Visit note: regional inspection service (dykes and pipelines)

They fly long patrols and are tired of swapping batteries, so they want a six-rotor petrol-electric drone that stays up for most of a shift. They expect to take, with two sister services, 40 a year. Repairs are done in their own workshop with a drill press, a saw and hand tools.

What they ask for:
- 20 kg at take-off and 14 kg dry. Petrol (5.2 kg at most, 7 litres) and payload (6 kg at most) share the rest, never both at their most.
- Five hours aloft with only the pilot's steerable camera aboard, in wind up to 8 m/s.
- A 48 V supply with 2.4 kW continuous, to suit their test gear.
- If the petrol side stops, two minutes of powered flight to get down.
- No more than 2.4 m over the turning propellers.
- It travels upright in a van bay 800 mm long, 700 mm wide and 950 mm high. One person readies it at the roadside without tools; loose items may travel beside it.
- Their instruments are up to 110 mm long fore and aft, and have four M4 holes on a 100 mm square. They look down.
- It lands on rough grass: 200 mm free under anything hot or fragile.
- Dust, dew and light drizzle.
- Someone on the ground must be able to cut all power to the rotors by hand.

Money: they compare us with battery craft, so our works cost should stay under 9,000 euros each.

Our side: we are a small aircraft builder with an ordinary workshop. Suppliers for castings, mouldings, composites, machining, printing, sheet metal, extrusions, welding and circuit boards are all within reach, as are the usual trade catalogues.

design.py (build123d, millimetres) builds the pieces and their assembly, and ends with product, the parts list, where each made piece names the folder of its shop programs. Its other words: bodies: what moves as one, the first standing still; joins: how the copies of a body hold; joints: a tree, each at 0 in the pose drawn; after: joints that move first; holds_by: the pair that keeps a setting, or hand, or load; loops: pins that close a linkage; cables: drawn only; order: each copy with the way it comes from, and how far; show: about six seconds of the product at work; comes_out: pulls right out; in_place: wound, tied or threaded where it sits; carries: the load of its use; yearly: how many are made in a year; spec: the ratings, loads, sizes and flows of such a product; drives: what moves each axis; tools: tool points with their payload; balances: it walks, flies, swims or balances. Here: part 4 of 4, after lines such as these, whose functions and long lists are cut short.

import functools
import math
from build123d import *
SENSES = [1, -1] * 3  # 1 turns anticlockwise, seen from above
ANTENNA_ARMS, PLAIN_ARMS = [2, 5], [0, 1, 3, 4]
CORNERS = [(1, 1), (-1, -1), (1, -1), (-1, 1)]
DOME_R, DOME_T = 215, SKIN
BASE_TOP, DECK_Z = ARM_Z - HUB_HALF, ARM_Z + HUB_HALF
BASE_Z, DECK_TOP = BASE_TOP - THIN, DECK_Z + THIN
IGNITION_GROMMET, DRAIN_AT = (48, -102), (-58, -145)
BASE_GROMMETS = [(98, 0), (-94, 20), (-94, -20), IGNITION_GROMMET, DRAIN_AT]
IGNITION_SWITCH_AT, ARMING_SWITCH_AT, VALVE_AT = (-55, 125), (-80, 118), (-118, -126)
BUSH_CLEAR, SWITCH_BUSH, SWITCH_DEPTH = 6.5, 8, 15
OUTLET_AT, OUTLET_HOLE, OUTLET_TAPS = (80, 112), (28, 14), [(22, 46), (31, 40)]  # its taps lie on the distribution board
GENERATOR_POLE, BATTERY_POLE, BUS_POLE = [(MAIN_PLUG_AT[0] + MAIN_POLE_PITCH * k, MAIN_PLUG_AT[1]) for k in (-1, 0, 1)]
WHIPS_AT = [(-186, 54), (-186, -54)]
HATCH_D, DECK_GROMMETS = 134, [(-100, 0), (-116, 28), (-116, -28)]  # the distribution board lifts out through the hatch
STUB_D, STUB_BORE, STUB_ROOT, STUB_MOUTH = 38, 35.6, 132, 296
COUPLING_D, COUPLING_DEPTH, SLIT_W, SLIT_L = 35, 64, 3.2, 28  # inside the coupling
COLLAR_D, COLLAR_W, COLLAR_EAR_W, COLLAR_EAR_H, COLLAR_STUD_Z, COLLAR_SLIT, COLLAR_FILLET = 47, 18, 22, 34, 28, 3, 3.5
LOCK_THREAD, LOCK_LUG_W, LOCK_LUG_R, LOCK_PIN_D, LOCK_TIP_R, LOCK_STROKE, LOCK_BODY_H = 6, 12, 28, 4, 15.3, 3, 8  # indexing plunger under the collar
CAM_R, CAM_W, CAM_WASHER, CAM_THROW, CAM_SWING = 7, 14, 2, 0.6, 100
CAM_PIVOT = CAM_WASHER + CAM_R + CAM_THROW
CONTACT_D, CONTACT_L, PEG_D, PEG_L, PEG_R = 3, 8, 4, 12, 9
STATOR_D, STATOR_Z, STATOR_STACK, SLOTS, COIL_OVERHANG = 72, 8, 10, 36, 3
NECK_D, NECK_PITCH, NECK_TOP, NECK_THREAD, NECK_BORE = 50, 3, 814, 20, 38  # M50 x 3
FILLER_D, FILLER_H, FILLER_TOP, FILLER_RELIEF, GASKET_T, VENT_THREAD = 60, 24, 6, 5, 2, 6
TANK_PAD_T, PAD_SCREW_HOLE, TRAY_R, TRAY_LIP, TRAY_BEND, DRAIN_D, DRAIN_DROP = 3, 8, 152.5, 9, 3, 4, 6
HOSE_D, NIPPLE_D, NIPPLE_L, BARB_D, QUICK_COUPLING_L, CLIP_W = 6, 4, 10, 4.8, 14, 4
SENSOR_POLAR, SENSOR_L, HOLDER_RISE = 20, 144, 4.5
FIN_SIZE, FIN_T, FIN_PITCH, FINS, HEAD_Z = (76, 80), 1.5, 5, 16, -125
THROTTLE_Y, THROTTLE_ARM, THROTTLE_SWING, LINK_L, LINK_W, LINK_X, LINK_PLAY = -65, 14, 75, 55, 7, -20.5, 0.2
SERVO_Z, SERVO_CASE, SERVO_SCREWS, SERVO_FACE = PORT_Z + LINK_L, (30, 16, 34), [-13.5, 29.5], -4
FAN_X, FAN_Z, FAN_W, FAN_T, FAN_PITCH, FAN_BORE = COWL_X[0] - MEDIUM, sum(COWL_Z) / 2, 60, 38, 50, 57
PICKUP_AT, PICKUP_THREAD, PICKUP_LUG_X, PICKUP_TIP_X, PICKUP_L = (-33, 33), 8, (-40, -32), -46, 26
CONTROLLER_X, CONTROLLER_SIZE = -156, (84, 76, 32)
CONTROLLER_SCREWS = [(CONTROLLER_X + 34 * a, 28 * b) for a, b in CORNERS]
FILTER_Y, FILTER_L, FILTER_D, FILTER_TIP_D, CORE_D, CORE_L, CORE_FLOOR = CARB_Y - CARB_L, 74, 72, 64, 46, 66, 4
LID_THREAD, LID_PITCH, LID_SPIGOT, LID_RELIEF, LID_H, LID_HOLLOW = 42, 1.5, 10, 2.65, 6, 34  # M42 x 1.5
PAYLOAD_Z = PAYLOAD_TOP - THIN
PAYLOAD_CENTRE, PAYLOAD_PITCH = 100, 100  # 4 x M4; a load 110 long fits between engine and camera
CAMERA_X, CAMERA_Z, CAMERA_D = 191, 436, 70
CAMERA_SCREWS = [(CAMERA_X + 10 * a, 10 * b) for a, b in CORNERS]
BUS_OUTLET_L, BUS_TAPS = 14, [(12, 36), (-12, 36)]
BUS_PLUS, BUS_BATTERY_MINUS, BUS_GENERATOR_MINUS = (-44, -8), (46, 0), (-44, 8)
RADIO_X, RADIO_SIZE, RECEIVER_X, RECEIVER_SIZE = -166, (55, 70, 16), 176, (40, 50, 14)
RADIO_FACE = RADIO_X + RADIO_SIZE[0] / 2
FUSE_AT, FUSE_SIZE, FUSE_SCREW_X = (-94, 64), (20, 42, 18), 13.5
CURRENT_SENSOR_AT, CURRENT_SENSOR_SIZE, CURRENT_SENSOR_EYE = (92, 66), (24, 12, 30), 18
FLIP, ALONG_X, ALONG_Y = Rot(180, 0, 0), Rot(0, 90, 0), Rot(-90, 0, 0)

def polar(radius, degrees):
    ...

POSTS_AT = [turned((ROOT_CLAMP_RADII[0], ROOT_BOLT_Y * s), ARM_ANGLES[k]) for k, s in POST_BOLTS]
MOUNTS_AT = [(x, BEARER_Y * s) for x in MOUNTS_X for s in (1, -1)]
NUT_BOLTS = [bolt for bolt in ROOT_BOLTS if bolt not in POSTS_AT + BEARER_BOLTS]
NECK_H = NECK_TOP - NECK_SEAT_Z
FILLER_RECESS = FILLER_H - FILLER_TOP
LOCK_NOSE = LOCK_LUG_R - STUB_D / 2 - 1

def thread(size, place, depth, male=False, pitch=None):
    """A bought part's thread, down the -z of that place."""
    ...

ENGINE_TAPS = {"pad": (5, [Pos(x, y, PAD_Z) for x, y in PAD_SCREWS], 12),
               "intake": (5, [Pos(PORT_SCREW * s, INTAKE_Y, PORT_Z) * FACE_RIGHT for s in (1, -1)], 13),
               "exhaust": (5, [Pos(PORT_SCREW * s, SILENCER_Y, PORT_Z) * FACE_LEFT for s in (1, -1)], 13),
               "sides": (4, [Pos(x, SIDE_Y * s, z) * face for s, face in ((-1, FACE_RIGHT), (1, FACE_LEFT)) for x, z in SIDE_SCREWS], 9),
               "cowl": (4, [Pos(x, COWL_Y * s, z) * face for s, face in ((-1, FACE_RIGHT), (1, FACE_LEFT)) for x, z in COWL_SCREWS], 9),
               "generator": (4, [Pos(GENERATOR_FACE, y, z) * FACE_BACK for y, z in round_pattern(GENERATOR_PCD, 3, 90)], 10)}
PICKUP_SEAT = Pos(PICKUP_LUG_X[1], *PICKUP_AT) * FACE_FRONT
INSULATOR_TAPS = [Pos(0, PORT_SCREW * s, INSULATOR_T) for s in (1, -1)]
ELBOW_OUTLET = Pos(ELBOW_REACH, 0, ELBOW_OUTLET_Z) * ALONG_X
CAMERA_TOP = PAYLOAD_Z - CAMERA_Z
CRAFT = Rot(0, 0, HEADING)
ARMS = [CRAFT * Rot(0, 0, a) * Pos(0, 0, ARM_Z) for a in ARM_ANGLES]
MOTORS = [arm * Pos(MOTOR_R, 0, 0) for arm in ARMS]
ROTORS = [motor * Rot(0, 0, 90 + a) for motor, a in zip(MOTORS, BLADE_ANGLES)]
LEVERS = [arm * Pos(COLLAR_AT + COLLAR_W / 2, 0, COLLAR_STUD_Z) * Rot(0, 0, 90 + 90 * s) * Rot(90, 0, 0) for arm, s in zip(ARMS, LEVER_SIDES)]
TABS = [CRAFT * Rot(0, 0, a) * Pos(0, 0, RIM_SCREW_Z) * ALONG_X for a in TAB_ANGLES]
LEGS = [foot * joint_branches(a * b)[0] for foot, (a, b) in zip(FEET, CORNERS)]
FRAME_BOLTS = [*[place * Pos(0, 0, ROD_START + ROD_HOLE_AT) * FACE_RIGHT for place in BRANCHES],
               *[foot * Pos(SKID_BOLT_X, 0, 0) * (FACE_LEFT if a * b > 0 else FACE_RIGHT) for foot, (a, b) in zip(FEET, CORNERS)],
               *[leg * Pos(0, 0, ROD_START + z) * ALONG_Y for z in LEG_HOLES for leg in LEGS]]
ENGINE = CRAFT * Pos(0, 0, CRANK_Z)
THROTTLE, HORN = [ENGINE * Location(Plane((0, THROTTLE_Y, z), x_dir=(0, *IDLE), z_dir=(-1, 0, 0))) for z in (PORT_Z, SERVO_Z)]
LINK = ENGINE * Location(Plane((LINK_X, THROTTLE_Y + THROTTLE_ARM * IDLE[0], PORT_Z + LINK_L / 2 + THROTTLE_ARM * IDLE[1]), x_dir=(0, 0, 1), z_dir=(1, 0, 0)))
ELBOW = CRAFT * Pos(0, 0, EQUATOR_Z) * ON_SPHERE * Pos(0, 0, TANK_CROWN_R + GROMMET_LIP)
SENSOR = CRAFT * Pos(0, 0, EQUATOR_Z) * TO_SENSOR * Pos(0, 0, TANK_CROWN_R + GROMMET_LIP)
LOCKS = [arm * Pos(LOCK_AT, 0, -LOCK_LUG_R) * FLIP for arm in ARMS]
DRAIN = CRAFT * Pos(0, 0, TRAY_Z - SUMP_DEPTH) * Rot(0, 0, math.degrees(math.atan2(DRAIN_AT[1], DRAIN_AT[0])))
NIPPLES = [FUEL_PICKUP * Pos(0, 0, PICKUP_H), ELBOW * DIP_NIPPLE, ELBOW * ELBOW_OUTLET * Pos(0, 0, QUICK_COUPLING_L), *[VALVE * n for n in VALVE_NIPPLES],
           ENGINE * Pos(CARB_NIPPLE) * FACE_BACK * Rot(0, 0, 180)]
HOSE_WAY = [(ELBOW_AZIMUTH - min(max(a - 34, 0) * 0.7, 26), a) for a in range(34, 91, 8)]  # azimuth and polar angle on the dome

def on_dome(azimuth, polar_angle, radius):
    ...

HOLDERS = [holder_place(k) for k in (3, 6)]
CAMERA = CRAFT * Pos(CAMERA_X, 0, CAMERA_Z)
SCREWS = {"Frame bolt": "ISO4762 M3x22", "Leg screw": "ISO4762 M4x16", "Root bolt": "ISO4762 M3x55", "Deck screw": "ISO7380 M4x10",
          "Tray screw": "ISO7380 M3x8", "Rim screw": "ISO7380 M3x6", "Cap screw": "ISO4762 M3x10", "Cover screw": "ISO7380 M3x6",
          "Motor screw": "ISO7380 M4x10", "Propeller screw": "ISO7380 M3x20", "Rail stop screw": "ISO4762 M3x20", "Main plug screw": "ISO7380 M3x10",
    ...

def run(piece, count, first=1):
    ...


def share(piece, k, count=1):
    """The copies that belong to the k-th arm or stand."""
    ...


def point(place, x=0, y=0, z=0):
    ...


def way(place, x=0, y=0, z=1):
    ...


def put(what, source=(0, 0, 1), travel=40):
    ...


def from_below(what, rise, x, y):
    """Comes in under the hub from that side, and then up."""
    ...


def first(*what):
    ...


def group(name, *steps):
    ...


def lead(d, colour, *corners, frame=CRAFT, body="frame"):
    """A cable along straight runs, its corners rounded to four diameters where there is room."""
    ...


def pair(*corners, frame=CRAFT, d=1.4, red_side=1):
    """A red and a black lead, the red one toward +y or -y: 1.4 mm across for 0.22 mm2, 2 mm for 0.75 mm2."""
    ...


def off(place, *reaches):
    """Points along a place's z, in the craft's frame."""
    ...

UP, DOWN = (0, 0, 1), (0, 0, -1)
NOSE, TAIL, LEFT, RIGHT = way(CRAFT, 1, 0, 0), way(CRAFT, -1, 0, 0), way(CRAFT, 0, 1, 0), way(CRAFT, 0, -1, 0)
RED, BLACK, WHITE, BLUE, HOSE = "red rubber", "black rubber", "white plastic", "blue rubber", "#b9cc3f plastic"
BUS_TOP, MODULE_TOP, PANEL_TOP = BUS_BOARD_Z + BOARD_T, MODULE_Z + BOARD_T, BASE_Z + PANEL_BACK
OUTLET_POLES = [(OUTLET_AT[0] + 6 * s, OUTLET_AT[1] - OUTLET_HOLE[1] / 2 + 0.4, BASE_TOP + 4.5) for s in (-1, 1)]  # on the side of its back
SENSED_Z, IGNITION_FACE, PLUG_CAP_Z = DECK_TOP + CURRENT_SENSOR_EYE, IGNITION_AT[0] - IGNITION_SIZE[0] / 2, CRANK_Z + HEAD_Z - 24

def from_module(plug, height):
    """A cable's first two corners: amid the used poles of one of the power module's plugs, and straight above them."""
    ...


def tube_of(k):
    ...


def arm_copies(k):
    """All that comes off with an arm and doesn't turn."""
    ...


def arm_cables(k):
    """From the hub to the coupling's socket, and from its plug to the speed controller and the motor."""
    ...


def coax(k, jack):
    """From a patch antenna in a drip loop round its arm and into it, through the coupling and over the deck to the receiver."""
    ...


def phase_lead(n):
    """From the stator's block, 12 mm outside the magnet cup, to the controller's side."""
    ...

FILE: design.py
def camera_lead():
    """Video and the gimbal's commands: beside the camera's supply into the hub, round the distribution board, and up to the radio."""
    camera, beside, under, inside, over = (CAMERA_X + 1.6, 1.6), 3.5, 499, 532, 569
    base, deck = (BASE_GROMMETS[0][0], beside), (DECK_GROMMETS[1][0], DECK_GROMMETS[1][1] - beside)
    return lead(3, WHITE, (*camera, PAYLOAD_Z), (*camera, under), (*base, under), (*base, inside), (50, 85, inside), (-50, 85, inside),
                (*deck, inside), (*deck, over), (RADIO_FACE, deck[1], over))


def arm_steps(k):
    out, inward = way(ARMS[k], 1, 0, 0), way(ARMS[k], -1, 0, 0)
    one = lambda piece: share(piece, k)[0]
    rings = [[f"Bearing outer ring-{n}", f"Bearing inner ring-{n}"] for n in (2 * k + 1, 2 * k + 2)]
    return [
        group(f"bell {k + 1}", first(one("Motor bell")), put(one("Motor shaft")), put(one("Magnet ring"), DOWN)),
        group(f"motor {k + 1}", first(one("Motor base")), put(one("Stator")), put(rings[0], DOWN), put(one("Bearing spacer"), DOWN), put(rings[1], DOWN),
              put(one("Wave washer")), put(f"@bell {k + 1}"), put(one("Shaft clip"), way(ROTORS[k], -1, 0, 0), 50)),
        group(f"cover {k + 1}", first(one("Mount cover")), put(one("Speed controller"))),
        group(f"tube {k + 1}", first(one("Ferrule")), put(one("Arm plug"), inward), put(one("Plug pin"), DOWN), put(tube_of(k), out, 90), put(one("Key pin")),
              put(one("Coupling seal"), inward)),
        group(f"arm {k + 1}", first(one("Motor mount")), put(one("Mount dowel")), put(f"@tube {k + 1}"), put(one("Mount cap")), put(share("Cap screw", k, 4)),
              put(f"@motor {k + 1}"), put(share("Motor screw", k, 4), DOWN), put(f"@cover {k + 1}", DOWN), put(share("Cover screw", k, 3), DOWN)),
        put(one("Clamp collar"), out), put(f"@arm {k + 1}", out, 90), put([one("Lock body"), one("Lock pin")], DOWN, 20),
        put([one("Cam stud"), one("Cam lever")], way(LEVERS[k]), 45), put(one("Lever nut"), way(LEVERS[k], z=-1), 20)]


def stub_steps(k):
    out, one = way(ARMS[k], 1, 0, 0), lambda piece: share(piece, k)[0]
    return [group(f"inner clamp {k + 1}", first(one("Root clamp")), put(one("Stub dowel"), DOWN)), put(f"@inner clamp {k + 1}"),
            group(f"outer clamp {k + 1}", first(f"Root clamp-{k + 7}"), put(one("Clamp dowel"), DOWN)), put(f"@outer clamp {k + 1}"),
            group(f"stub {k + 1}", first(one("Arm stub")), put(one("Arm socket"), out, 90), put(one("Socket pin"), DOWN), put(one("Stub sleeve"), out, 100)),
            put(f"@stub {k + 1}")]


def stand_steps(k):
    return [put(share("Antenna grommet", k), DOWN), put(share("Antenna saddle", k) + share("Inner antenna saddle", k)), put(share("Antenna post", k, 4)),
            put(share("Antenna jaw", k) + share("Inner antenna jaw", k), DOWN), put(share("Jaw screw", k, 4), DOWN),
            put(share("Antenna plate", k)), put(share("Antenna plate screw", k, 4)), put(share("Patch antenna", k)), put(share("Antenna cover", k)),
            put(share("Antenna cover screw", k, 4), DOWN, 15)]


def frame_bolt_steps(numbers):
    return [step for n in numbers for step in (put(f"Frame bolt-{n}", way(FRAME_BOLTS[n - 1], z=-1), 30), put(f"Frame nut-{n}", way(FRAME_BOLTS[n - 1]), 12))]


def made(name, material, finish, **more):
    return {name: {"folder": name.lower().replace(" ", "_"), "material": material, "finish": finish, **more}}


def bought(name, what, finish=None, grams=None, material=None, **more):
    return {name: {"bought": what, **{k: v for k, v in dict(finish=finish, grams=grams, material=material).items() if v}, **more}}


AL, AL_SHEET, ANODISED, BRIGHT, NYLON = "aluminium 6061-T6", "aluminium 5052-H32", "black anodised", "aluminium", "black plastic"
MOTOR_KIT = "frameless outrunner motor 7210, 100 rpm/V, 48 V 800 W"
LOCK_UNIT = "spring indexing plunger M6, pin 4, stroke 3"
COUPLING_UNIT = "self-sealing quick coupling for 3 mm petrol hose, with a push-in elbow for a 6 mm bush"
ENGINE_UNIT = "two-stroke petrol motor, one cylinder of 35 cm3, 2.8 kW, with its gaskets"
GENERATOR_UNIT = "permanent-magnet starter generator 49 V 2400 W, class H winding, with trigger magnet"
CARB_UNIT = "diaphragm carburettor 16 mm with fuel pump"
SERVO_UNIT = "throttle servo 6 V 0.3 N m"
CAMERA_UNIT = "gimbal camera 12 V 5 W with brushless pan motor and tilt motor"
CAM_UNIT = "over-centre cam clamping lever with M5 x 30 stud"
CYLINDER_SCREWS = ["Cowl screw", "Port screw", "Insulator screw"]
SIX = range(6)
ARM_PIECES = {"Ferrule": 1, "Coupling seal": 1, "Arm plug": 1, "Plug pin": 1, "Key pin": 1, "Motor mount": 1, "Mount dowel": 1, "Mount cap": 1, "Cap screw": 4, "Mount cover": 1,
              "Cover screw": 3, "Speed controller": 1, "Motor base": 1, "Motor screw": 4, "Stator": 1, "Bearing outer ring": 2, "Bearing spacer": 1}
STAND_PIECES = {"Antenna grommet": 1, "Antenna saddle": 1, "Antenna jaw": 1, "Inner antenna saddle": 1, "Inner antenna jaw": 1, "Antenna post": 4,
                "Jaw screw": 4, "Antenna plate": 1, "Antenna plate screw": 4,
                "Patch antenna": 1, "Antenna cover": 1, "Antenna cover screw": 4}

product = {
    "name": "Hybrid hexacopter drone",
    "yearly": 40,
    "balances": True,
    "pieces": {name: entry for piece in [
        made("Dome", AL_SHEET, "#2c2e32 paint"), made("Base plate", AL_SHEET, ANODISED), made("Deck plate", AL, ANODISED),
        made("Root clamp", AL, ANODISED), made("Hub spacer", AL, BRIGHT),
        made("Hub web", AL, ANODISED), made("Tank post", AL, BRIGHT),
        made("Corner joint left", "PA12", NYLON), made("Corner joint right", "PA12", NYLON), made("Leg socket", "PA12", NYLON),
        made("Leg", AL, BRIGHT), made("Skid", AL, BRIGHT), made("Cross rod", AL, BRIGHT),
        made("Arm stub", AL, ANODISED), made("Stub sleeve", "PA12", "#3a3e44 plastic"), made("Clamp collar", AL, ANODISED),
        made("Ferrule", AL, ANODISED), *[made(name, "aluminium 7075-T6", "#30353c paint") for name in ("Arm tube", "Antenna tube")],
        made("Motor mount", AL, ANODISED), made("Mount cap", "aluminium 6063-T6", ANODISED), made("Mount cover", AL_SHEET, ANODISED),
        made("Motor base", AL, ANODISED), made("Bearing spacer", AL, BRIGHT), made("Motor bell", AL, ANODISED),
        made("Motor shaft", "stainless steel 303", "stainless steel"),
        made("Propeller plate", AL, "#737f88 paint"),
        *[made(name, "PA12", NYLON) for name in ("Antenna saddle", "Antenna jaw", "Inner antenna saddle", "Inner antenna jaw")], made("Antenna post", AL, BRIGHT),
        made("Antenna plate", AL_SHEET, ANODISED), made("Antenna cover", "PA12", "#2a2f35 plastic"),
        made("Fuel tank", "HDPE", "#e8e8e2 plastic"),
        made("Filler neck", "HDPE", "#e8e8e2 plastic", threads=[thread(NECK_D, Pos(0, 0, NECK_H), NECK_THREAD, True, NECK_PITCH)]),
        made("Filler cap", "acetal (POM)", NYLON, threads=[thread(NECK_D, FLIP, FILLER_RECESS - FILLER_RELIEF, False, NECK_PITCH),
                                                           thread(VENT_THREAD, Pos(0, 0, FILLER_H), FILLER_TOP)]),
        made("Filler gasket", "rubber NBR", BLACK), made("Tank tray", AL_SHEET, BRIGHT), made("Tank pad", "foam", "dark grey foam"),
        made("Neck seal", "foam", "#c8ccd0 foam"), made("Elbow seal", "foam", "dark grey foam"),
        made("Engine cradle", AL_SHEET, BRIGHT), made("Servo bracket", AL_SHEET, BRIGHT), made("Heat shield", AL_SHEET, BRIGHT), made("Cowl", AL_SHEET, BRIGHT),
        made("Throttle link", "stainless steel 304", "stainless steel"),
        made("Filter core", AL, ANODISED, threads=[thread(LID_THREAD, Pos(0, 0, CORE_L), LID_SPIGOT + 2, False, LID_PITCH)]),
        made("Filter lid", "acetal (POM)", NYLON, threads=[thread(LID_THREAD, Pos(0, 0, -LID_RELIEF), LID_SPIGOT - LID_RELIEF, True, LID_PITCH)]),
        made("Payload rail", AL, ANODISED), made("Rail hanger", AL, ANODISED), made("Rail clamp", AL, ANODISED), made("Payload plate", AL, ANODISED),
        made("Distribution board", "FR4", "green"), made("Power module", "FR4", "green"),
        made("Autopilot plate", AL, ANODISED), made("Battery tray", "PA12", NYLON), made("Engine bearer", AL, ANODISED),

        *[bought(name, f"{size} with 230 C thread lock" if name in CYLINDER_SCREWS else size, "blackened steel") for name, size in SCREWS.items()],
        *[bought(name, "ISO10511 M3") for name in ("Root nut", "Bearer nut", "Frame nut", "Servo nut", "Main plug nut", "Charge socket nut", "Outlet nut")], bought("Fan nut", "ISO10511 M4"),
        bought("Lever nut", "ISO7040 M5", "blackened steel"), bought("Rubber mount nut", "ISO7040 M5"),
        *[bought(name, "CLINCH M3") for name in ("Rim nut", "Deck nut", "Ignition nut")], bought("Standoff", "STANDOFF M3x10"),
        bought("Crank nut", "ISO7040 M8"), bought("Panel nut", "ISO4035 M6"), bought("Link clip", "DIN6799 2.3"),
        *[bought(name, "ISO2338 3x6") for name in ("Key pin", "Socket pin", "Plug pin")], bought("Stub dowel", "ISO2338 3x8"),
        *[bought(name, "ISO2338 3x5") for name in ("Mount dowel", "Clamp dowel")], bought("Coupling seal", "ORING 31.5x2"),
        *[bought(name, "BEARING 6901 with rubber seals", "steel") for name in ("Bearing outer ring", "Bearing inner ring")],
        bought("Wave washer", "wave spring washer 12.2 x 15.5, free height 2.5, 30 N at 1.5", "steel", 0.5, "spring steel", flexible=True),
        bought("Shaft clip", "DIN6799 9"),
        bought("Stator", MOTOR_KIT, "#c9a24a paint", 105, "copper"), bought("Magnet ring", MOTOR_KIT, "blackened steel", 52, "mild steel S235"),
        *[bought(f"Propeller {hand}", f"balanced carbon propeller 27 x 11, {sense}", "#737f88 paint", 85) for hand, sense in (("CCW", "anticlockwise"), ("CW", "clockwise"))],
        bought("Speed controller", "brushless speed controller 12S 40 A, conformal coated", "#26282c plastic", 32),
        bought("Arm socket", "coded power and signal socket 60 V 40 A with floating contacts", "#d9a514 plastic", 10, "PA6"),
        bought("Arm plug", "coded power and signal plug 60 V 40 A with guide peg", "#d9a514 plastic", 8, "PA6"),
        bought("Cam stud", CAM_UNIT, "blackened steel", 9, "steel C45", threads=[thread(5, Pos(0, 0, -COLLAR_EAR_W + 6), 14, male=True)]),
        bought("Cam lever", CAM_UNIT, ANODISED, 13, AL), bought("Antenna grommet", "grommet 2.4 x 5 x 1.4", BLACK, 0.2, "rubber EPDM"),
        bought("Lock body", LOCK_UNIT, "blackened steel", 4, "steel C45", threads=[thread(LOCK_THREAD, Location(), LOCK_NOSE, True)]),
        bought("Lock pin", LOCK_UNIT, NYLON, 3, "stainless steel 303"),
        bought("Engine", ENGINE_UNIT, BRIGHT, 1250, "aluminium A380",
               threads=[*[thread(size, p, depth) for size, places, depth in ENGINE_TAPS.values() for p in places],
                        thread(PICKUP_THREAD, PICKUP_SEAT, PICKUP_LUG_X[1] - PICKUP_LUG_X[0], pitch=1)]),
        bought("Intake insulator", "phenolic carburettor insulator 16 mm with two M5 inserts and gaskets", "#6b3a1e plastic", 24,
               threads=[thread(5, tap, 10) for tap in INSULATOR_TAPS]),
        bought("Crank pick-up", "Hall crank sensor M8 x 1, 5 V, 150 C, with lock nut", "steel", 10,
               threads=[thread(PICKUP_THREAD, Location(), PICKUP_LUG_X[1] - PICKUP_TIP_X, True, 1)]),
        bought("Crankshaft", ENGINE_UNIT, "steel", 380, "alloy steel 42CrMo4", threads=[thread(8, Pos(0, 0, 100), 13, True, 1.25)]),
        bought("Generator stator", GENERATOR_UNIT, "copper", 420, "copper"), bought("Generator rotor", GENERATOR_UNIT, "blackened steel", 330, "mild steel S235"),
        bought("Carburettor", CARB_UNIT, "#34363a paint", 130, "aluminium A380"), bought("Throttle", CARB_UNIT, "brass", 9, "brass C360"),
        bought("Servo", SERVO_UNIT, NYLON, 28), bought("Servo horn", SERVO_UNIT, BRIGHT, 2, AL),
        bought("Air filter", "oiled foam air filter sleeve 45 x 74", "#b5372c foam", 12, "foam"),
        bought("Silencer", "silencer for a 35 cm3 two-stroke", "blackened steel", 190, "stainless steel 304"),
        bought("Fan", "fan 60 x 38, 12 V 30 W", NYLON, 125), bought("Ignition unit", "shielded ignition unit 12 V 6 W with an input for a Hall sensor", NYLON, 110),
        bought("Generator controller", "generator controller 49 V 60 A: rectifier, starter, governor and a clamp at 54 V", ANODISED, 340, AL,
               threads=[thread(4, Pos(x - CONTROLLER_X, y), 9) for x, y in CONTROLLER_SCREWS]),
        bought("Rubber mount", "half of a fail-safe rubber mount 20 x 12, bore 8, 40 Shore A", BLACK, 4, "rubber NBR"),
        bought("Mount sleeve", "spacer sleeve 5.3 x 8 x 38", BRIGHT, 3, AL), bought("Snubbing washer", "wide washer 5.3 x 20 x 1.5", "zinc steel", 3.5, "mild steel S235"),
        bought("Battery", "lithium polymer battery 6S 22.2 V 3300 mAh 45C with protection and thermistor", "#27408b plastic", 500),
        bought("Battery strap", "hook-and-loop strap 20 mm", "red fabric", 5, "fabric"), bought("Tank strap", "hook-and-loop cinch strap 20 mm", "black fabric", 16, "fabric"),
        bought("Flight controller", "flight controller 5 V 3 W with gyros, accelerometers and barometer", "#e06a1b plastic", 73),
        bought("Radio", "2.4 GHz radio air unit 14 to 58 V 8 W", ANODISED, 74), bought("Radio whip", "2.4 GHz whip antenna with M6 bulkhead jack", NYLON, 12,
                                                                                        threads=[thread(6, Pos(0, 0, 9), 9, True, 1)]),
        bought("Satellite receiver", "two-antenna satellite receiver 5 V 1 W", "#55585e plastic", 35),
        bought("Patch antenna", "active satellite patch antenna 30 x 30", "#d8cdb4 plastic", 22),
        bought("Camera base", CAMERA_UNIT, NYLON, 35, threads=[thread(3, Pos(x - CAMERA_X, y, CAMERA_TOP), 7) for x, y in CAMERA_SCREWS]),
        bought("Camera yoke", CAMERA_UNIT, NYLON, 50), bought("Camera ball", CAMERA_UNIT, NYLON, 70),
        *[bought(name, f"{what} 30 V 3 A with M6 bush", "steel", 5, threads=[thread(6, Pos(0, 0, SWITCH_BUSH), SWITCH_BUSH, True, 1)])
          for name, what in (("Ignition switch", "toggle switch"), ("Arming button", "push button"))],
        bought("Main plug", "flanged anti-spark loop plug, 3 poles, 60 V 150 A", "#d9a514 plastic", 35, "PA6"),
        bought("Charge socket", "flanged charging and balancing socket, 18 poles, 60 V 4 A, with cap", NYLON, 14, "PA6"),
        bought("Power outlet", "flanged touch-safe power socket, 2 poles, 60 V 60 A, with cap", NYLON, 30, "PA6"),
        bought("Current sensor", "Hall current sensor 200 A, 5 V", "#27408b plastic", 15),
        bought("Main fuse", "bolt-down fuse 58 V 80 A in a covered holder", NYLON, 30),
        bought("Hatch edging", "edge protection strip for 1.5 mm sheet, 420 long", BLACK, 6, "rubber EPDM"),
        bought("Damper", "silicone damping ball 13 x 12", "#3f7fc4 rubber", 1.5, "silicone"),
        bought("Cable grommet", "grommet 12 x 16 x 1.5", BLACK, 1, "rubber EPDM"), bought("Rail grommet", "grommet 11 x 16 x 6", BLACK, 2, "rubber EPDM"),
        bought("Tank bush", "tank grommet 6 x 10 x 3", BLACK, 1, "rubber NBR"),
        bought("Fuel elbow", COUPLING_UNIT, "brass", 14, "brass C360"), bought("Hose coupling", COUPLING_UNIT, "brass", 7, "brass C360"),
        bought("Hose clip", "spring band clip for 6 mm hose", "blackened steel", 0.5, "spring steel", flexible=True),
        bought("Hose holder", "self-adhesive holder for 6 mm hose", NYLON, 0.5, "PA6"), bought("Drain elbow", "flanged drain elbow for 3 mm hose", NYLON, 2, "PA6"),
        bought("Vent valve", "tank vent with roll-over valve, M6", NYLON, 4, "acetal (POM)", threads=[thread(VENT_THREAD, Pos(0, 0, FILLER_TOP), FILLER_TOP, True)]),
        bought("Level sensor", "capacitive fuel level sensor 5 V, probe 6 x 144", "stainless steel", 20, "stainless steel 304"),
        bought("Fuel pickup", "weighted felt fuel filter", "brass", 14, "brass C360"),
        bought("Fuel valve", "fuel shut-off valve for 3 mm hose", BRIGHT, 15, AL, threads=[thread(5, Location(), 8)]),
    ] for name, entry in piece.items()},

    "bodies": {
        "frame": ["Base plate-1"],
        **{f"arm {k + 1}": arm_copies(k) for k in SIX}, **{f"lever {k + 1}": share("Cam lever", k) for k in SIX},
        **{f"lock {k + 1}": share("Lock pin", k) for k in SIX}, "filler cap": ["Filler cap-1", "Filler gasket-1", "Vent valve-1"],
        **{f"rotor {k + 1}": [f"Propeller {'CCW' if SENSES[k] > 0 else 'CW'}-{k // 2 + 1}", *share("Propeller screw", k, 4), *share("Bearing inner ring", k, 2),
                              *[f"{piece}-{k + 1}" for piece in ("Motor bell", "Magnet ring", "Motor shaft", "Wave washer", "Shaft clip", "Propeller plate")]] for k in SIX},
        "crank": ["Crankshaft-1", "Generator rotor-1", "Crank nut-1"],
        "servo horn": ["Servo horn-1", "Link clip-2"], "throttle link": ["Throttle link-1"], "throttle": ["Throttle-1", "Link clip-1"],
        "camera yoke": ["Camera yoke-1"], "camera ball": ["Camera ball-1"]},

    "joints": [
        *[{"name": f"lever {k + 1}", "type": "hinge", "on": "frame", "moves": f"lever {k + 1}", "at": point(LEVERS[k], z=COLLAR_EAR_W / 2 + CAM_PIVOT),
           "axis": way(LEVERS[k], -1, 0, 0), "range": [0, CAM_SWING], "holds_by": [f"Cam lever-{k + 1}", f"Cam stud-{k + 1}"]} for k in SIX],
        *[{"name": f"lock {k + 1}", "type": "slide", "on": "frame", "moves": f"lock {k + 1}", "at": point(LOCKS[k]), "axis": DOWN,
           "range": [0, LOCK_STROKE], "holds_by": [f"Lock pin-{k + 1}", f"Lock body-{k + 1}"]} for k in SIX],
        *[{"name": f"coupling {k + 1}", "type": "slide", "on": "frame", "moves": f"arm {k + 1}", "at": point(ARMS[k], STUB_MOUTH), "axis": way(ARMS[k], 1, 0, 0),
           "range": [0, COUPLING_DEPTH + PEG_L + 5], "comes_out": True, "after": {f"lever {k + 1}": CAM_SWING, f"lock {k + 1}": LOCK_STROKE},
           "holds_by": [f"Arm stub-{k + 1}", f"Ferrule-{k + 1}"]} for k in SIX],
        {"name": "filler cap", "type": "screw", "on": "frame", "moves": "filler cap", "at": point(CRAFT, z=NECK_TOP), "axis": UP, "pitch": NECK_PITCH,
         "range": [0, 7 * 360], "comes_out": True, "holds_by": ["Filler gasket-1", "Filler neck-1"]},
        *[{"name": f"rotor {k + 1}", "type": "hinge", "on": f"arm {k + 1}", "moves": f"rotor {k + 1}", "at": point(MOTORS[k], z=STATOR_Z), "axis": UP} for k in SIX],
        {"name": "crank", "type": "hinge", "on": "frame", "moves": "crank", "at": point(ENGINE), "axis": NOSE},
        {"name": "throttle servo", "type": "hinge", "on": "frame", "moves": "servo horn", "at": point(HORN, z=16), "axis": TAIL, "range": [0, THROTTLE_SWING]},
        {"name": "throttle link", "type": "hinge", "on": "servo horn", "moves": "throttle link", "at": point(LINK, LINK_L / 2), "axis": TAIL},
        {"name": "throttle", "type": "hinge", "on": "frame", "moves": "throttle", "at": point(THROTTLE), "axis": TAIL},
        {"name": "camera pan", "type": "hinge", "on": "frame", "moves": "camera yoke", "at": point(CAMERA, z=CAMERA_TOP - 6), "axis": UP, "range": [-160, 160]},
        {"name": "camera tilt", "type": "hinge", "on": "camera yoke", "moves": "camera ball", "at": point(CAMERA), "axis": RIGHT, "range": [0, 115]}],
    "loops": [{"between": ["throttle link", "throttle"], "at": point(LINK, -LINK_L / 2), "axis": TAIL}],
    "drives": [
        *[{"joint": f"rotor {k + 1}", "by": [f"Stator-{k + 1}", f"Magnet ring-{k + 1}"], "rated": 1.5, "peak": 2.3, "speed": 3300 * 6} for k in SIX],
        {"joint": "crank", "by": ["Engine-1", "Crankshaft-1"], "rated": 2.2, "peak": 2.4, "speed": 12000 * 6},
        {"joint": "throttle servo", "by": ["Servo-1", "Servo horn-1"], "rated": 0.1, "peak": 0.3, "speed": 600},
        {"joint": "camera pan", "by": ["Camera base-1", "Camera yoke-1"], "rated": 0.03, "peak": 0.06, "speed": 90},
        {"joint": "camera tilt", "by": ["Camera yoke-1", "Camera ball-1"], "rated": 0.03, "peak": 0.06, "speed": 90}],
    "tools": [{"on": "Payload plate-1", "at": point(CRAFT, PAYLOAD_CENTRE, 0, PAYLOAD_Z), "payload_kg": 6}],
    "carries": [{"on": ["Payload plate-1"], "newtons": 60}, {"on": ["Fuel tank-1"], "newtons": 52}],

    # Every screw in a tapped hole is set with medium thread-locker, and those in the cylinder with a high-temperature one; no join names it
    # The landing frame's cross bolts work as shear pins: their lock nuts are only drawn snug.
    "joins": [
        *[[f"{a}-{k + 1}", f"{b}-{k + 1}", how] for k in SIX for a, b, how in [
            ("Stub sleeve", "Arm stub", "glue"), ("Arm socket", "Arm stub", "glue"), ("Clamp collar", "Arm stub", "clamp"),
            ("Socket pin", "Arm stub", "press"), ("Plug pin", "Ferrule", "press"), ("Stub dowel", "Root clamp", "press"),
            ("Arm plug", "Ferrule", "glue"), ("Key pin", "Ferrule", "press"), ("Mount dowel", "Motor mount", "press"),
            ("Speed controller", "Mount cover", "glue"), ("Stator", "Motor base", "glue"),
            ("Motor shaft", "Motor bell", "press"), ("Magnet ring", "Motor bell", "glue")]],
        *[[tube_of(k), f"{piece}-{k + 1}", how] for k in SIX for piece, how in (("Ferrule", "glue"), ("Mount cap", "clamp"))],
        # The inner rings are a push fit, so that the wave washer can preload them against the shaft's clip.
        *[[ring, f"Motor base-{k + 1}", "press"] for k in SIX for ring in share("Bearing outer ring", k, 2)],
        *[[f"Root clamp-{k + n}", f"Arm stub-{k + 1}", "clamp"] for k in SIX for n in (13, 19)],
        *[[f"Clamp dowel-{k + 1}", f"Root clamp-{k + 7}", "press"] for k in SIX],
        *[[f"{saddle}-{n + 1}", seat, "clamp"] for n, k in enumerate(ANTENNA_ARMS)
          for saddle, seat in (("Antenna saddle", tube_of(k)), ("Inner antenna saddle", f"Ferrule-{k + 1}"))],
        *[[f"Patch antenna-{n}", f"Antenna plate-{n}", "glue"] for n in (1, 2)],
        *[[nut, "Base plate-1", "press"] for nut in run("Rim nut", 6) + run("Standoff", 4) + run("Ignition nut", 2)],
        *[[nut, "Deck plate-1", "press"] for nut in run("Deck nut", 6) + run("Standoff", 4, 5)],
        *[[f"Rail grommet-{n + 1}", f"Payload rail-{1 if b > 0 else 2}", "press"] for n, (a, b) in enumerate(CORNERS)],
        *[[f"Rail clamp-{n + 1}", f"Payload rail-{n % 2 + 1}", "clamp"] for n in range(6)],
        *[[strap, "Fuel tank-1", "tie"] for strap in run("Tank strap", 2)], *[[strap, "Tank tray-1", "tie"] for strap in run("Tank strap", 2)],
        *[[f"Battery strap-{n}", f"Battery-{n}", "tie"] for n in (1, 2)],
        ["Filler gasket-1", "Filler cap-1", "press"], ["Tank pad-1", "Tank tray-1", "glue"],
        ["Filler neck-1", "Fuel tank-1", "weld"], ["Neck seal-1", "Filler neck-1", "press"], ["Elbow seal-1", "Fuel elbow-1", "press"], ["Elbow seal-2", "Elbow seal-1", "glue"],
        *[[bush, "Fuel tank-1", "press"] for bush in run("Tank bush", 2)], ["Fuel elbow-1", "Tank bush-1", "press"], ["Level sensor-1", "Tank bush-2", "press"],
        ["Drain elbow-1", "Tank tray-1", "glue"], *[[holder, "Dome-1", "glue"] for holder in run("Hose holder", 2)],
        ["Fuel pickup-1", "Fuel tank-1", "rests"], ["Air filter-1", "Filter core-1", "press"],
        ["Flight controller-1", "Autopilot plate-1", "glue"], *[[f"{unit}-1", "Deck plate-1", "glue"] for unit in ("Radio", "Satellite receiver", "Current sensor")]],

    # Lift: a rotor gives 64 N for 795 W at its shaft, so six lift 1.96 times the take-off mass of 20 kg. Hover takes 32.7 N and 1.2 N m each,
    #   and with motors and controllers at 85 % and 55 W for the rest, 2100 W of the generator's 2400 W. The generator alone holds 21.8 kg at most.
    # Bus, 44 to 50 V, 44 A in hover and 120 A for seconds: the generator controller (6 mm2, limited to 60 A; three 6 mm2 phase leads), and two 6S packs
    #   in series through the slow 80 A fuse and the current sensor (6 mm2), which give what the generator's 49 A don't.
    #   Each has its pole of the main plug, and a 10 mm2 lead goes from the third to the distribution board. If the load drops, the controller shorts the phases at 54 V.
    #   Six speed controllers, 7 A each and 20 A peak: 2.5 mm2 pair from the distribution board through the coupling's plug; three 2 mm2 phase leads to each stator.
    #   A 60 A fused tap (6 mm2 pair): the outlet under the hub, for 49 A on the ground.
    #   Two fused taps, 3 A each (0.75 mm2): power module and radio. Each pack's cell taps and thermistor go to the charge socket under the hub.
    # 5 V 1 A twice from the power module (0.22 mm2), 0.85 A drawn: the flight controller's two supply inputs, and through it the satellite receiver with both antennas,
    #   the arming button, the fuel level sensor and the current sensor. The flight controller sends fuel and charge to the pilot.
    #   One signal pair from the flight controller to each speed controller; serial leads to radio and receiver; CAN to the generator controller.
    # 12 V 1 A twice from the power module (0.22 mm2): the camera, 0.4 A; and the ignition unit, 0.5 A, through the cut-off relay and the ignition switch in series.
    #   The ignition unit feeds and reads the crank pick-up. One data cable takes the camera's video to the radio, and brings the commands for pan and tilt.
    # The generator controller feeds throttle servo and fan, and reads the cylinder's temperature.
    # Stopping: by radio, disarming ends all six signals and drops the ignition's relay. On the ground, the switch kills the engine,
    #   and the main plug takes both generator and batteries off the rotors, and the batteries off the starter.
    "cables": [
        *[cable for k in SIX for cable in arm_cables(k)],
        *[cable for k, jack in zip(ANTENNA_ARMS, (12, -12)) for cable in coax(k, jack)],
        *[phase_lead(n) for n in range(3)],
        lead(5, RED, (-114, -20, 490), (-94, -20, 490), (-94, -20, 550), (*GENERATOR_POLE, 550), (*GENERATOR_POLE, PANEL_TOP)),
        lead(5, BLACK, (-114, 20, 490), (-94, 20, 490), (-94, 20, 549), (*BUS_GENERATOR_MINUS, 549), (*BUS_GENERATOR_MINUS, BUS_TOP)),
        lead(5, RED, (-69, -112, 585), (-92, -112, 585), (-92, -150, 585), (-92, -150, 541), (*BATTERY_POLE, 541), (*BATTERY_POLE, PANEL_TOP)),
        lead(6.5, RED, (*BUS_POLE, PANEL_TOP), (*BUS_POLE, 549), (*BUS_PLUS, 549), (*BUS_PLUS, BUS_TOP)),
        *[lead(5, colour, (u, v, BUS_TOP + 3.5), (u + 16, v + 14, BUS_TOP + 3.5), (x, y - 25, z), (x, y, z))
          for colour, (u, v), (x, y, z) in zip((RED, BLACK), OUTLET_TAPS, OUTLET_POLES)],
        lead(5, BLACK, (69, 95, SENSED_Z), (92, 95, SENSED_Z), (92, 40, SENSED_Z), (92, 40, 611), (*BUS_BATTERY_MINUS, 611), (*BUS_BATTERY_MINUS, BUS_TOP)),

        *[lead(5, RED, (-69, y, 596), (FUSE_AT[0], y, 596), (FUSE_AT[0], FUSE_AT[1] + stud, 596), (FUSE_AT[0], FUSE_AT[1] + stud, DECK_TOP + FUSE_SIZE[2]))
          for y, stud in ((110, 13), (-92, -13))],
        lead(3.5, WHITE, (-62, -96, PANEL_TOP), (-62, -96, 532), (-33, -52, 534), (-33, -52, 588), (-33, -78, 588)),
        lead(3.5, WHITE, (-70, -96, PANEL_TOP), (-70, -96, 532), (-54, -27, 534), (-54, -27, 602), (-54, 58, 602), (-54, 66, 590), (-54, 78, 590)),
        *pair(*from_module("bus", 596), (71.5, 52, 596), (30, 52, 596), (30, 52, 536), (*BUS_TAPS[0], 536), (*BUS_TAPS[0], BUS_TOP), d=2, red_side=-1),
        *pair((*BUS_TAPS[1], BUS_TOP), (*BUS_TAPS[1], 538), (-70, 24, 538), (-84, 0, 538), (-102, 0, 538), (-102, 0, 568), (RADIO_FACE, 0, 568), d=2),
        *[cable for plug, y in (("5 V A", 10), ("5 V B", -8)) for cable in pair(*from_module(plug, 588), (58, y, 588), (38, y, 588), red_side=-1)],
        lead(2, WHITE, *from_module("signals", 582), (58, -16, 582), (38, -16, 582)),
        lead(2, WHITE, (*CURRENT_SENSOR_AT, DECK_TOP + CURRENT_SENSOR_SIZE[2]), (*CURRENT_SENSOR_AT, 602), (34, 17, 602), (34, 17, 593)),
        lead(2, WHITE, *off(SENSOR * Pos(0, 0, 2.5) * ALONG_X, 8, 16), *[on_dome(0, a, 209.5) for a in range(32, 57, 8)], (178, 0, 660), (160, 0, 626),
             (140, -3, 607), (30, -16, 607), (30, -16, 593)),
        lead(3, WHITE, (-38, -8, 582), (-90, -12, 582), (-114, -12, 567), (RADIO_FACE, -12, 567)),
        *pair((26, 12, 593), (26, 12, 616), (164, 4, 616), (164, 4, DECK_TOP + RECEIVER_SIZE[2])),
        lead(2, WHITE, (22, -6, 593), (22, -6, 612), (190, -8, 612), (190, -8, DECK_TOP + RECEIVER_SIZE[2])),
        lead(2, WHITE, (-38, 8, 586), (-97, 1.5, 586), (-97, 1.5, 546), (-106, 12, 536), (-96, 24, 526), (-96, 24, 496), (-100, 28, 484), (-114, 28, 484)),
        *pair((-30, 16, 593), (-30, 16, 606), (-33, 53, 606), (-33, 53, 545), (*ARMING_SWITCH_AT, 540), (*ARMING_SWITCH_AT, BASE_TOP + SWITCH_DEPTH)),
        *pair(*from_module("switch", 623), (60, 52, 623), (10, 54, 612), (10, 54, 549), (*IGNITION_SWITCH_AT, 546), (*IGNITION_SWITCH_AT, BASE_TOP + SWITCH_DEPTH)),
        *pair(*from_module("ignition", 598), (32, -53, 598), (32, -53, 536), (*IGNITION_GROMMET, 530), (*IGNITION_GROMMET, 497), (IGNITION_FACE, IGNITION_GROMMET[1], 497)),
        *pair(*from_module("camera", 604), (55, -25, 604), (55, -25, 546), (98, 0, 548), (98, 0, 495), (CAMERA_X, 0, 495), (CAMERA_X, 0, PAYLOAD_Z)),
        camera_lead(),
        lead(5, BLACK, (IGNITION_FACE, -125, 496), (36, -125, 496), (32, -64, 420), (32, -58, PLUG_CAP_Z), (32, 0, PLUG_CAP_Z), (6, 0, PLUG_CAP_Z)),
        lead(2, WHITE, *off(ENGINE * PICKUP_SEAT, PICKUP_TIP_X - PICKUP_LUG_X[1] + PICKUP_L, 28), (20, -70, 456), (56, -112, 491), (IGNITION_FACE, -112, 491)),
        lead(2, WHITE, (10, THROTTLE_Y, SERVO_Z + 25), (10, THROTTLE_Y, 24), (-40, THROTTLE_Y, 48), (-84, -60, 56), (-100, -30, 72), (-114, -30, 72), frame=ENGINE),
        *pair((-80, -30, FAN_Z), (-80, -44, FAN_Z), (-108, -44, FAN_Z), (-108, -8, 70), (-114, -8, 70), frame=ENGINE),
        lead(2, WHITE, (-8, 0, HEAD_Z - 6), (-120, 0, HEAD_Z - 6), (-120, 0, 20), (-106, 0, 50), (-106, 0, 72), (-114, 0, 72), frame=ENGINE),
        *[lead(2.2, BLACK, (RADIO_FACE, v, 566), (u, v, 566), (u, v, 540), (-170, v, 540), (x, y, 540), (x, y, BASE_Z + 9))
          for (x, y), (u, v) in zip(WHIPS_AT, DECK_GROMMETS[1:])],
        # Fuel: from the pickup to the elbow, down the back of the dome to the valve, and on to the carburettor; the tray drains clear of the engine.
        lead(HOSE_D, HOSE, *off(NIPPLES[0], 0, 45), *off(NIPPLES[1], 40, 0)),
        lead(HOSE_D, HOSE, *off(NIPPLES[2], 0, 28), *[on_dome(*bend, DOME_R + HOLDER_RISE + 0.5) for bend in HOSE_WAY],
             (*polar(220, 189), 520), (*polar(220, 190), 478), (-204, -100, 476), *off(NIPPLES[3], 45, 0)),
        lead(HOSE_D, HOSE, *off(NIPPLES[4], 0, 34), (-78, -150, 440), *off(NIPPLES[5], 50, 0)),
        lead(HOSE_D, BLACK, *off(DRAIN * Pos(6, 0, -DRAIN_DROP) * ALONG_X, 0, math.hypot(*DRAIN_AT) - 6), (*DRAIN_AT, 486), (-66, -190, 478))],

    "order": [
        group("front bar", first("Cross rod-1"), put("Corner joint left-1", LEFT), put("Corner joint right-1", RIGHT), *frame_bolt_steps([1, 3])),
        group("rear bar", first("Cross rod-2"), put("Corner joint left-2", RIGHT), put("Corner joint right-2", LEFT), *frame_bolt_steps([2, 4])),
        first("Skid-1", "Skid-2"), put("@front bar", NOSE, 130), put("@rear bar", TAIL, 130), *frame_bolt_steps(range(5, 9)),
        *[put(f"{piece}-{n + 1}", way(leg)) for piece in ("Leg", "Leg socket") for n, leg in enumerate(LEGS)], *frame_bolt_steps(range(9, 17)),

        group("carburettor", first("Carburettor-1", "Throttle-1")),
        group("cradle", first("Engine cradle-1"), put(run("Rubber mount", 4)), put(run("Rubber mount", 4, 5), DOWN), put(run("Mount sleeve", 4))),
        group("cowl", first("Cowl-1"), put("Fan-1", TAIL), put(run("Fan screw", 4), TAIL, 60), put(run("Fan nut", 4), NOSE, 10)),
        group("generator set", first("Engine-1", "Crankshaft-1"), put("Generator stator-1", TAIL, 60), put(run("Generator screw", 3), TAIL),
              put("Generator rotor-1", TAIL, 60), put("Crank nut-1", TAIL), put("Crank pick-up-1", NOSE, 20),
              put("@cowl", TAIL, 90), put(run("Cowl screw", 3), RIGHT), put(run("Cowl screw", 3, 4), LEFT),
              put("Servo bracket-1", RIGHT), put(run("Bracket screw", 2), RIGHT), put("Heat shield-1", LEFT), put(run("Bracket screw", 2, 3), LEFT),
              put("Silencer-1", LEFT, 70), put(run("Port screw", 2), LEFT, 60),
              put(["Servo-1", "Servo horn-1"], TAIL), put(run("Servo screw", 2), TAIL, 12), put(run("Servo nut", 2), NOSE, 8),
              put("Intake insulator-1", RIGHT), put(run("Insulator screw", 2), RIGHT), put("@carburettor", RIGHT), put("Throttle link-1", TAIL, 10),
              *[put(f"Link clip-{n + 1}", way(arm, -1, 0, 0), 8) for n, arm in enumerate((THROTTLE, HORN))],
              put("Filter core-1", RIGHT), put(run("Carburettor screw", 2), RIGHT, 130), put("Filter lid-1", RIGHT), put("Air filter-1", RIGHT, 90),
              put("@cradle"), put(run("Engine screw", 4)), put(run("Engine bearer", 2))),
        group("payload plate", first("Payload plate-1"), put(["Camera base-1", "Camera yoke-1", "Camera ball-1"], DOWN),
              put(run("Camera screw", 4))),
        group("hangers", first(*run("Rail hanger", 4)), put(run("Rail grommet", 4), NOSE, 15)),
        group("belly", first("Base plate-1"), *[put(f"Rim nut-{n + 1}", way(tab, z=-1), 10) for n, tab in enumerate(TABS)],
              put(run("Standoff", 4), DOWN), put(run("Cable grommet", len(BASE_GROMMETS))), put(["Ignition switch-1", "Arming button-1"]), put("Main plug-1", DOWN),
              put(run("Main plug screw", 2), DOWN), put(run("Main plug nut", 2)),
              put("Charge socket-1", DOWN), put(run("Charge socket screw", 2), DOWN), put(run("Charge socket nut", 2)),
              put("Power outlet-1", DOWN), put(run("Outlet screw", 2), DOWN), put(run("Outlet nut", 2)),
              put(run("Ignition nut", 2)), put("Ignition unit-1", DOWN), put(run("Ignition screw", 2), DOWN),
              put(run("Radio whip", 2), DOWN), put(run("Panel nut", 2)), put(run("Panel nut", 2, 3), DOWN), put("Fuel valve-1", DOWN), put("Valve screw-1"),
              put("Generator controller-1", DOWN), put(run("Controller screw", 4)), put("@hangers", DOWN), put(run("Hanger screw", 8)),
              put("@generator set", DOWN, 150), put(run("Rubber mount screw", 4), UP, 50),
              *[from_below(f"{piece}-{n}", 10, 0, y) for piece in ("Snubbing washer", "Rubber mount nut") for n, (_, y) in enumerate(MOUNTS_AT, 1)]),
        put("@belly", UP, 300), put(run("Hub spacer", 8)), put(run("Leg screw", 8), DOWN, 20), put("Distribution board-1"), put(run("Board screw", 4)),

        *[step for k in SIX for step in stub_steps(k)], put(run("Root clamp", 12, 13)), put(run("Hub web", 4)),
        group("deck", first("Deck plate-1"), put(run("Standoff", 4, 5), DOWN), put(run("Deck nut", 6), DOWN), put(run("Damper", 4)),
              put(run("Cable grommet", len(DECK_GROMMETS), len(BASE_GROMMETS) + 1)), put("Hatch edging-1")),
        put("@deck"), put(run("Root bolt", len(NUT_BOLTS)), UP, 60), *[put(nut, DOWN, 15) for nut in run("Root nut", len(NUT_BOLTS))],
        put(run("Bearer bolt", 4), UP, 65), *[put(nut, DOWN, 15) for nut in run("Bearer nut", 4)],
        put(run("Deck screw", 8)), put(run("Tank post", 6)), *[from_below(f"Root bolt-{n}", 85, *spot) for n, spot in enumerate(POSTS_AT, len(NUT_BOLTS) + 1)],
        put(run("Rail clamp", 6), DOWN), put(run("Payload rail", 2), NOSE, 440), put("@payload plate", DOWN), put(run("Rail clamp screw", 8), DOWN),
        put(run("Rail stop screw", 2), DOWN),
        put("Power module-1"), put(run("Board screw", 4, 5)), put(run("Battery tray", 2)), put("Main fuse-1"),
        put(run("Deck fitting screw", 6)), put(run("Battery", 2)),
        {"put": run("Battery strap", 2), "in_place": "tied"}, put("Autopilot plate-1"), put("Flight controller-1"),
        put(["Radio-1", "Satellite receiver-1", "Current sensor-1"]),

        group("tray", first("Tank tray-1"), put("Drain elbow-1", DOWN), put("Tank pad-1")), put("@tray"), put(run("Tray screw", 6)),
        group("elbow", first("Fuel elbow-1"), *[put(seal, way(ELBOW, z=-1)) for seal in run("Elbow seal", 2)]),
        group("tank", first("Fuel tank-1"), put("Filler neck-1"), put("Neck seal-1"), put("Fuel pickup-1", UP, 200),
              put("Tank bush-1", way(ELBOW)), put("@elbow", way(ELBOW)),
              put("Tank bush-2", way(SENSOR)), put("Level sensor-1", way(SENSOR), 160)),
        put("@tank"), {"put": run("Tank strap", 2), "in_place": "tied"},
        group("cap", first("Filler cap-1"), put("Vent valve-1", DOWN), put("Filler gasket-1", DOWN)), put("@cap"),
        put("Dome-1", UP, 330), *[put(f"Rim screw-{n + 1}", way(tab), 12) for n, tab in enumerate(TABS)],
        put("Hose coupling-1", way(ELBOW * ELBOW_OUTLET), 10), *[put(f"Hose holder-{n + 1}", way(holder)) for n, holder in enumerate(HOLDERS)],
        {"put": run("Hose clip", len(NIPPLES)), "in_place": "opened"},

        *[step for k in SIX for step in arm_steps(k)], *stand_steps(0), *stand_steps(1),
        put(run("Propeller CCW", 3) + run("Propeller CW", 3)), put(run("Propeller plate", 6)), put(run("Propeller screw", 24))],

    "show": [
        {"move": {"crank": 720, "throttle servo": 25, "camera tilt": 70}, "seconds": 1},
        {"move": {"crank": 3600, "throttle servo": 75, "camera pan": 90, **{f"rotor {k + 1}": 720 * SENSES[k] for k in SIX}}, "seconds": 2, "steady": True},
        {"move": {"crank": 7200, "throttle servo": 50, "camera pan": -90, "camera tilt": 30, **{f"rotor {k + 1}": 2160 * SENSES[k] for k in SIX}},
         "seconds": 3, "steady": True}],

    # Each rotor lifts 64 N at its peak; the six arms are alike.
    "spec": {"grams": 14000, "volts": 48, "watts": 2400, "hot": {"Silencer-1": 350}, "mates": [["Payload plate-1", f"holes {PAYLOAD_PITCH}"]],
             "loads": [{"on": "Motor mount-1", "newtons": 64, "way": UP, "at": point(MOTORS[0])}],
             "flows": [{"of": "petrol", "bar": 0.05, "in": point(CRAFT, z=NECK_TOP - 25), "out": point(NIPPLES[2], z=NIPPLE_L - 2), "bore": 2}]},
}
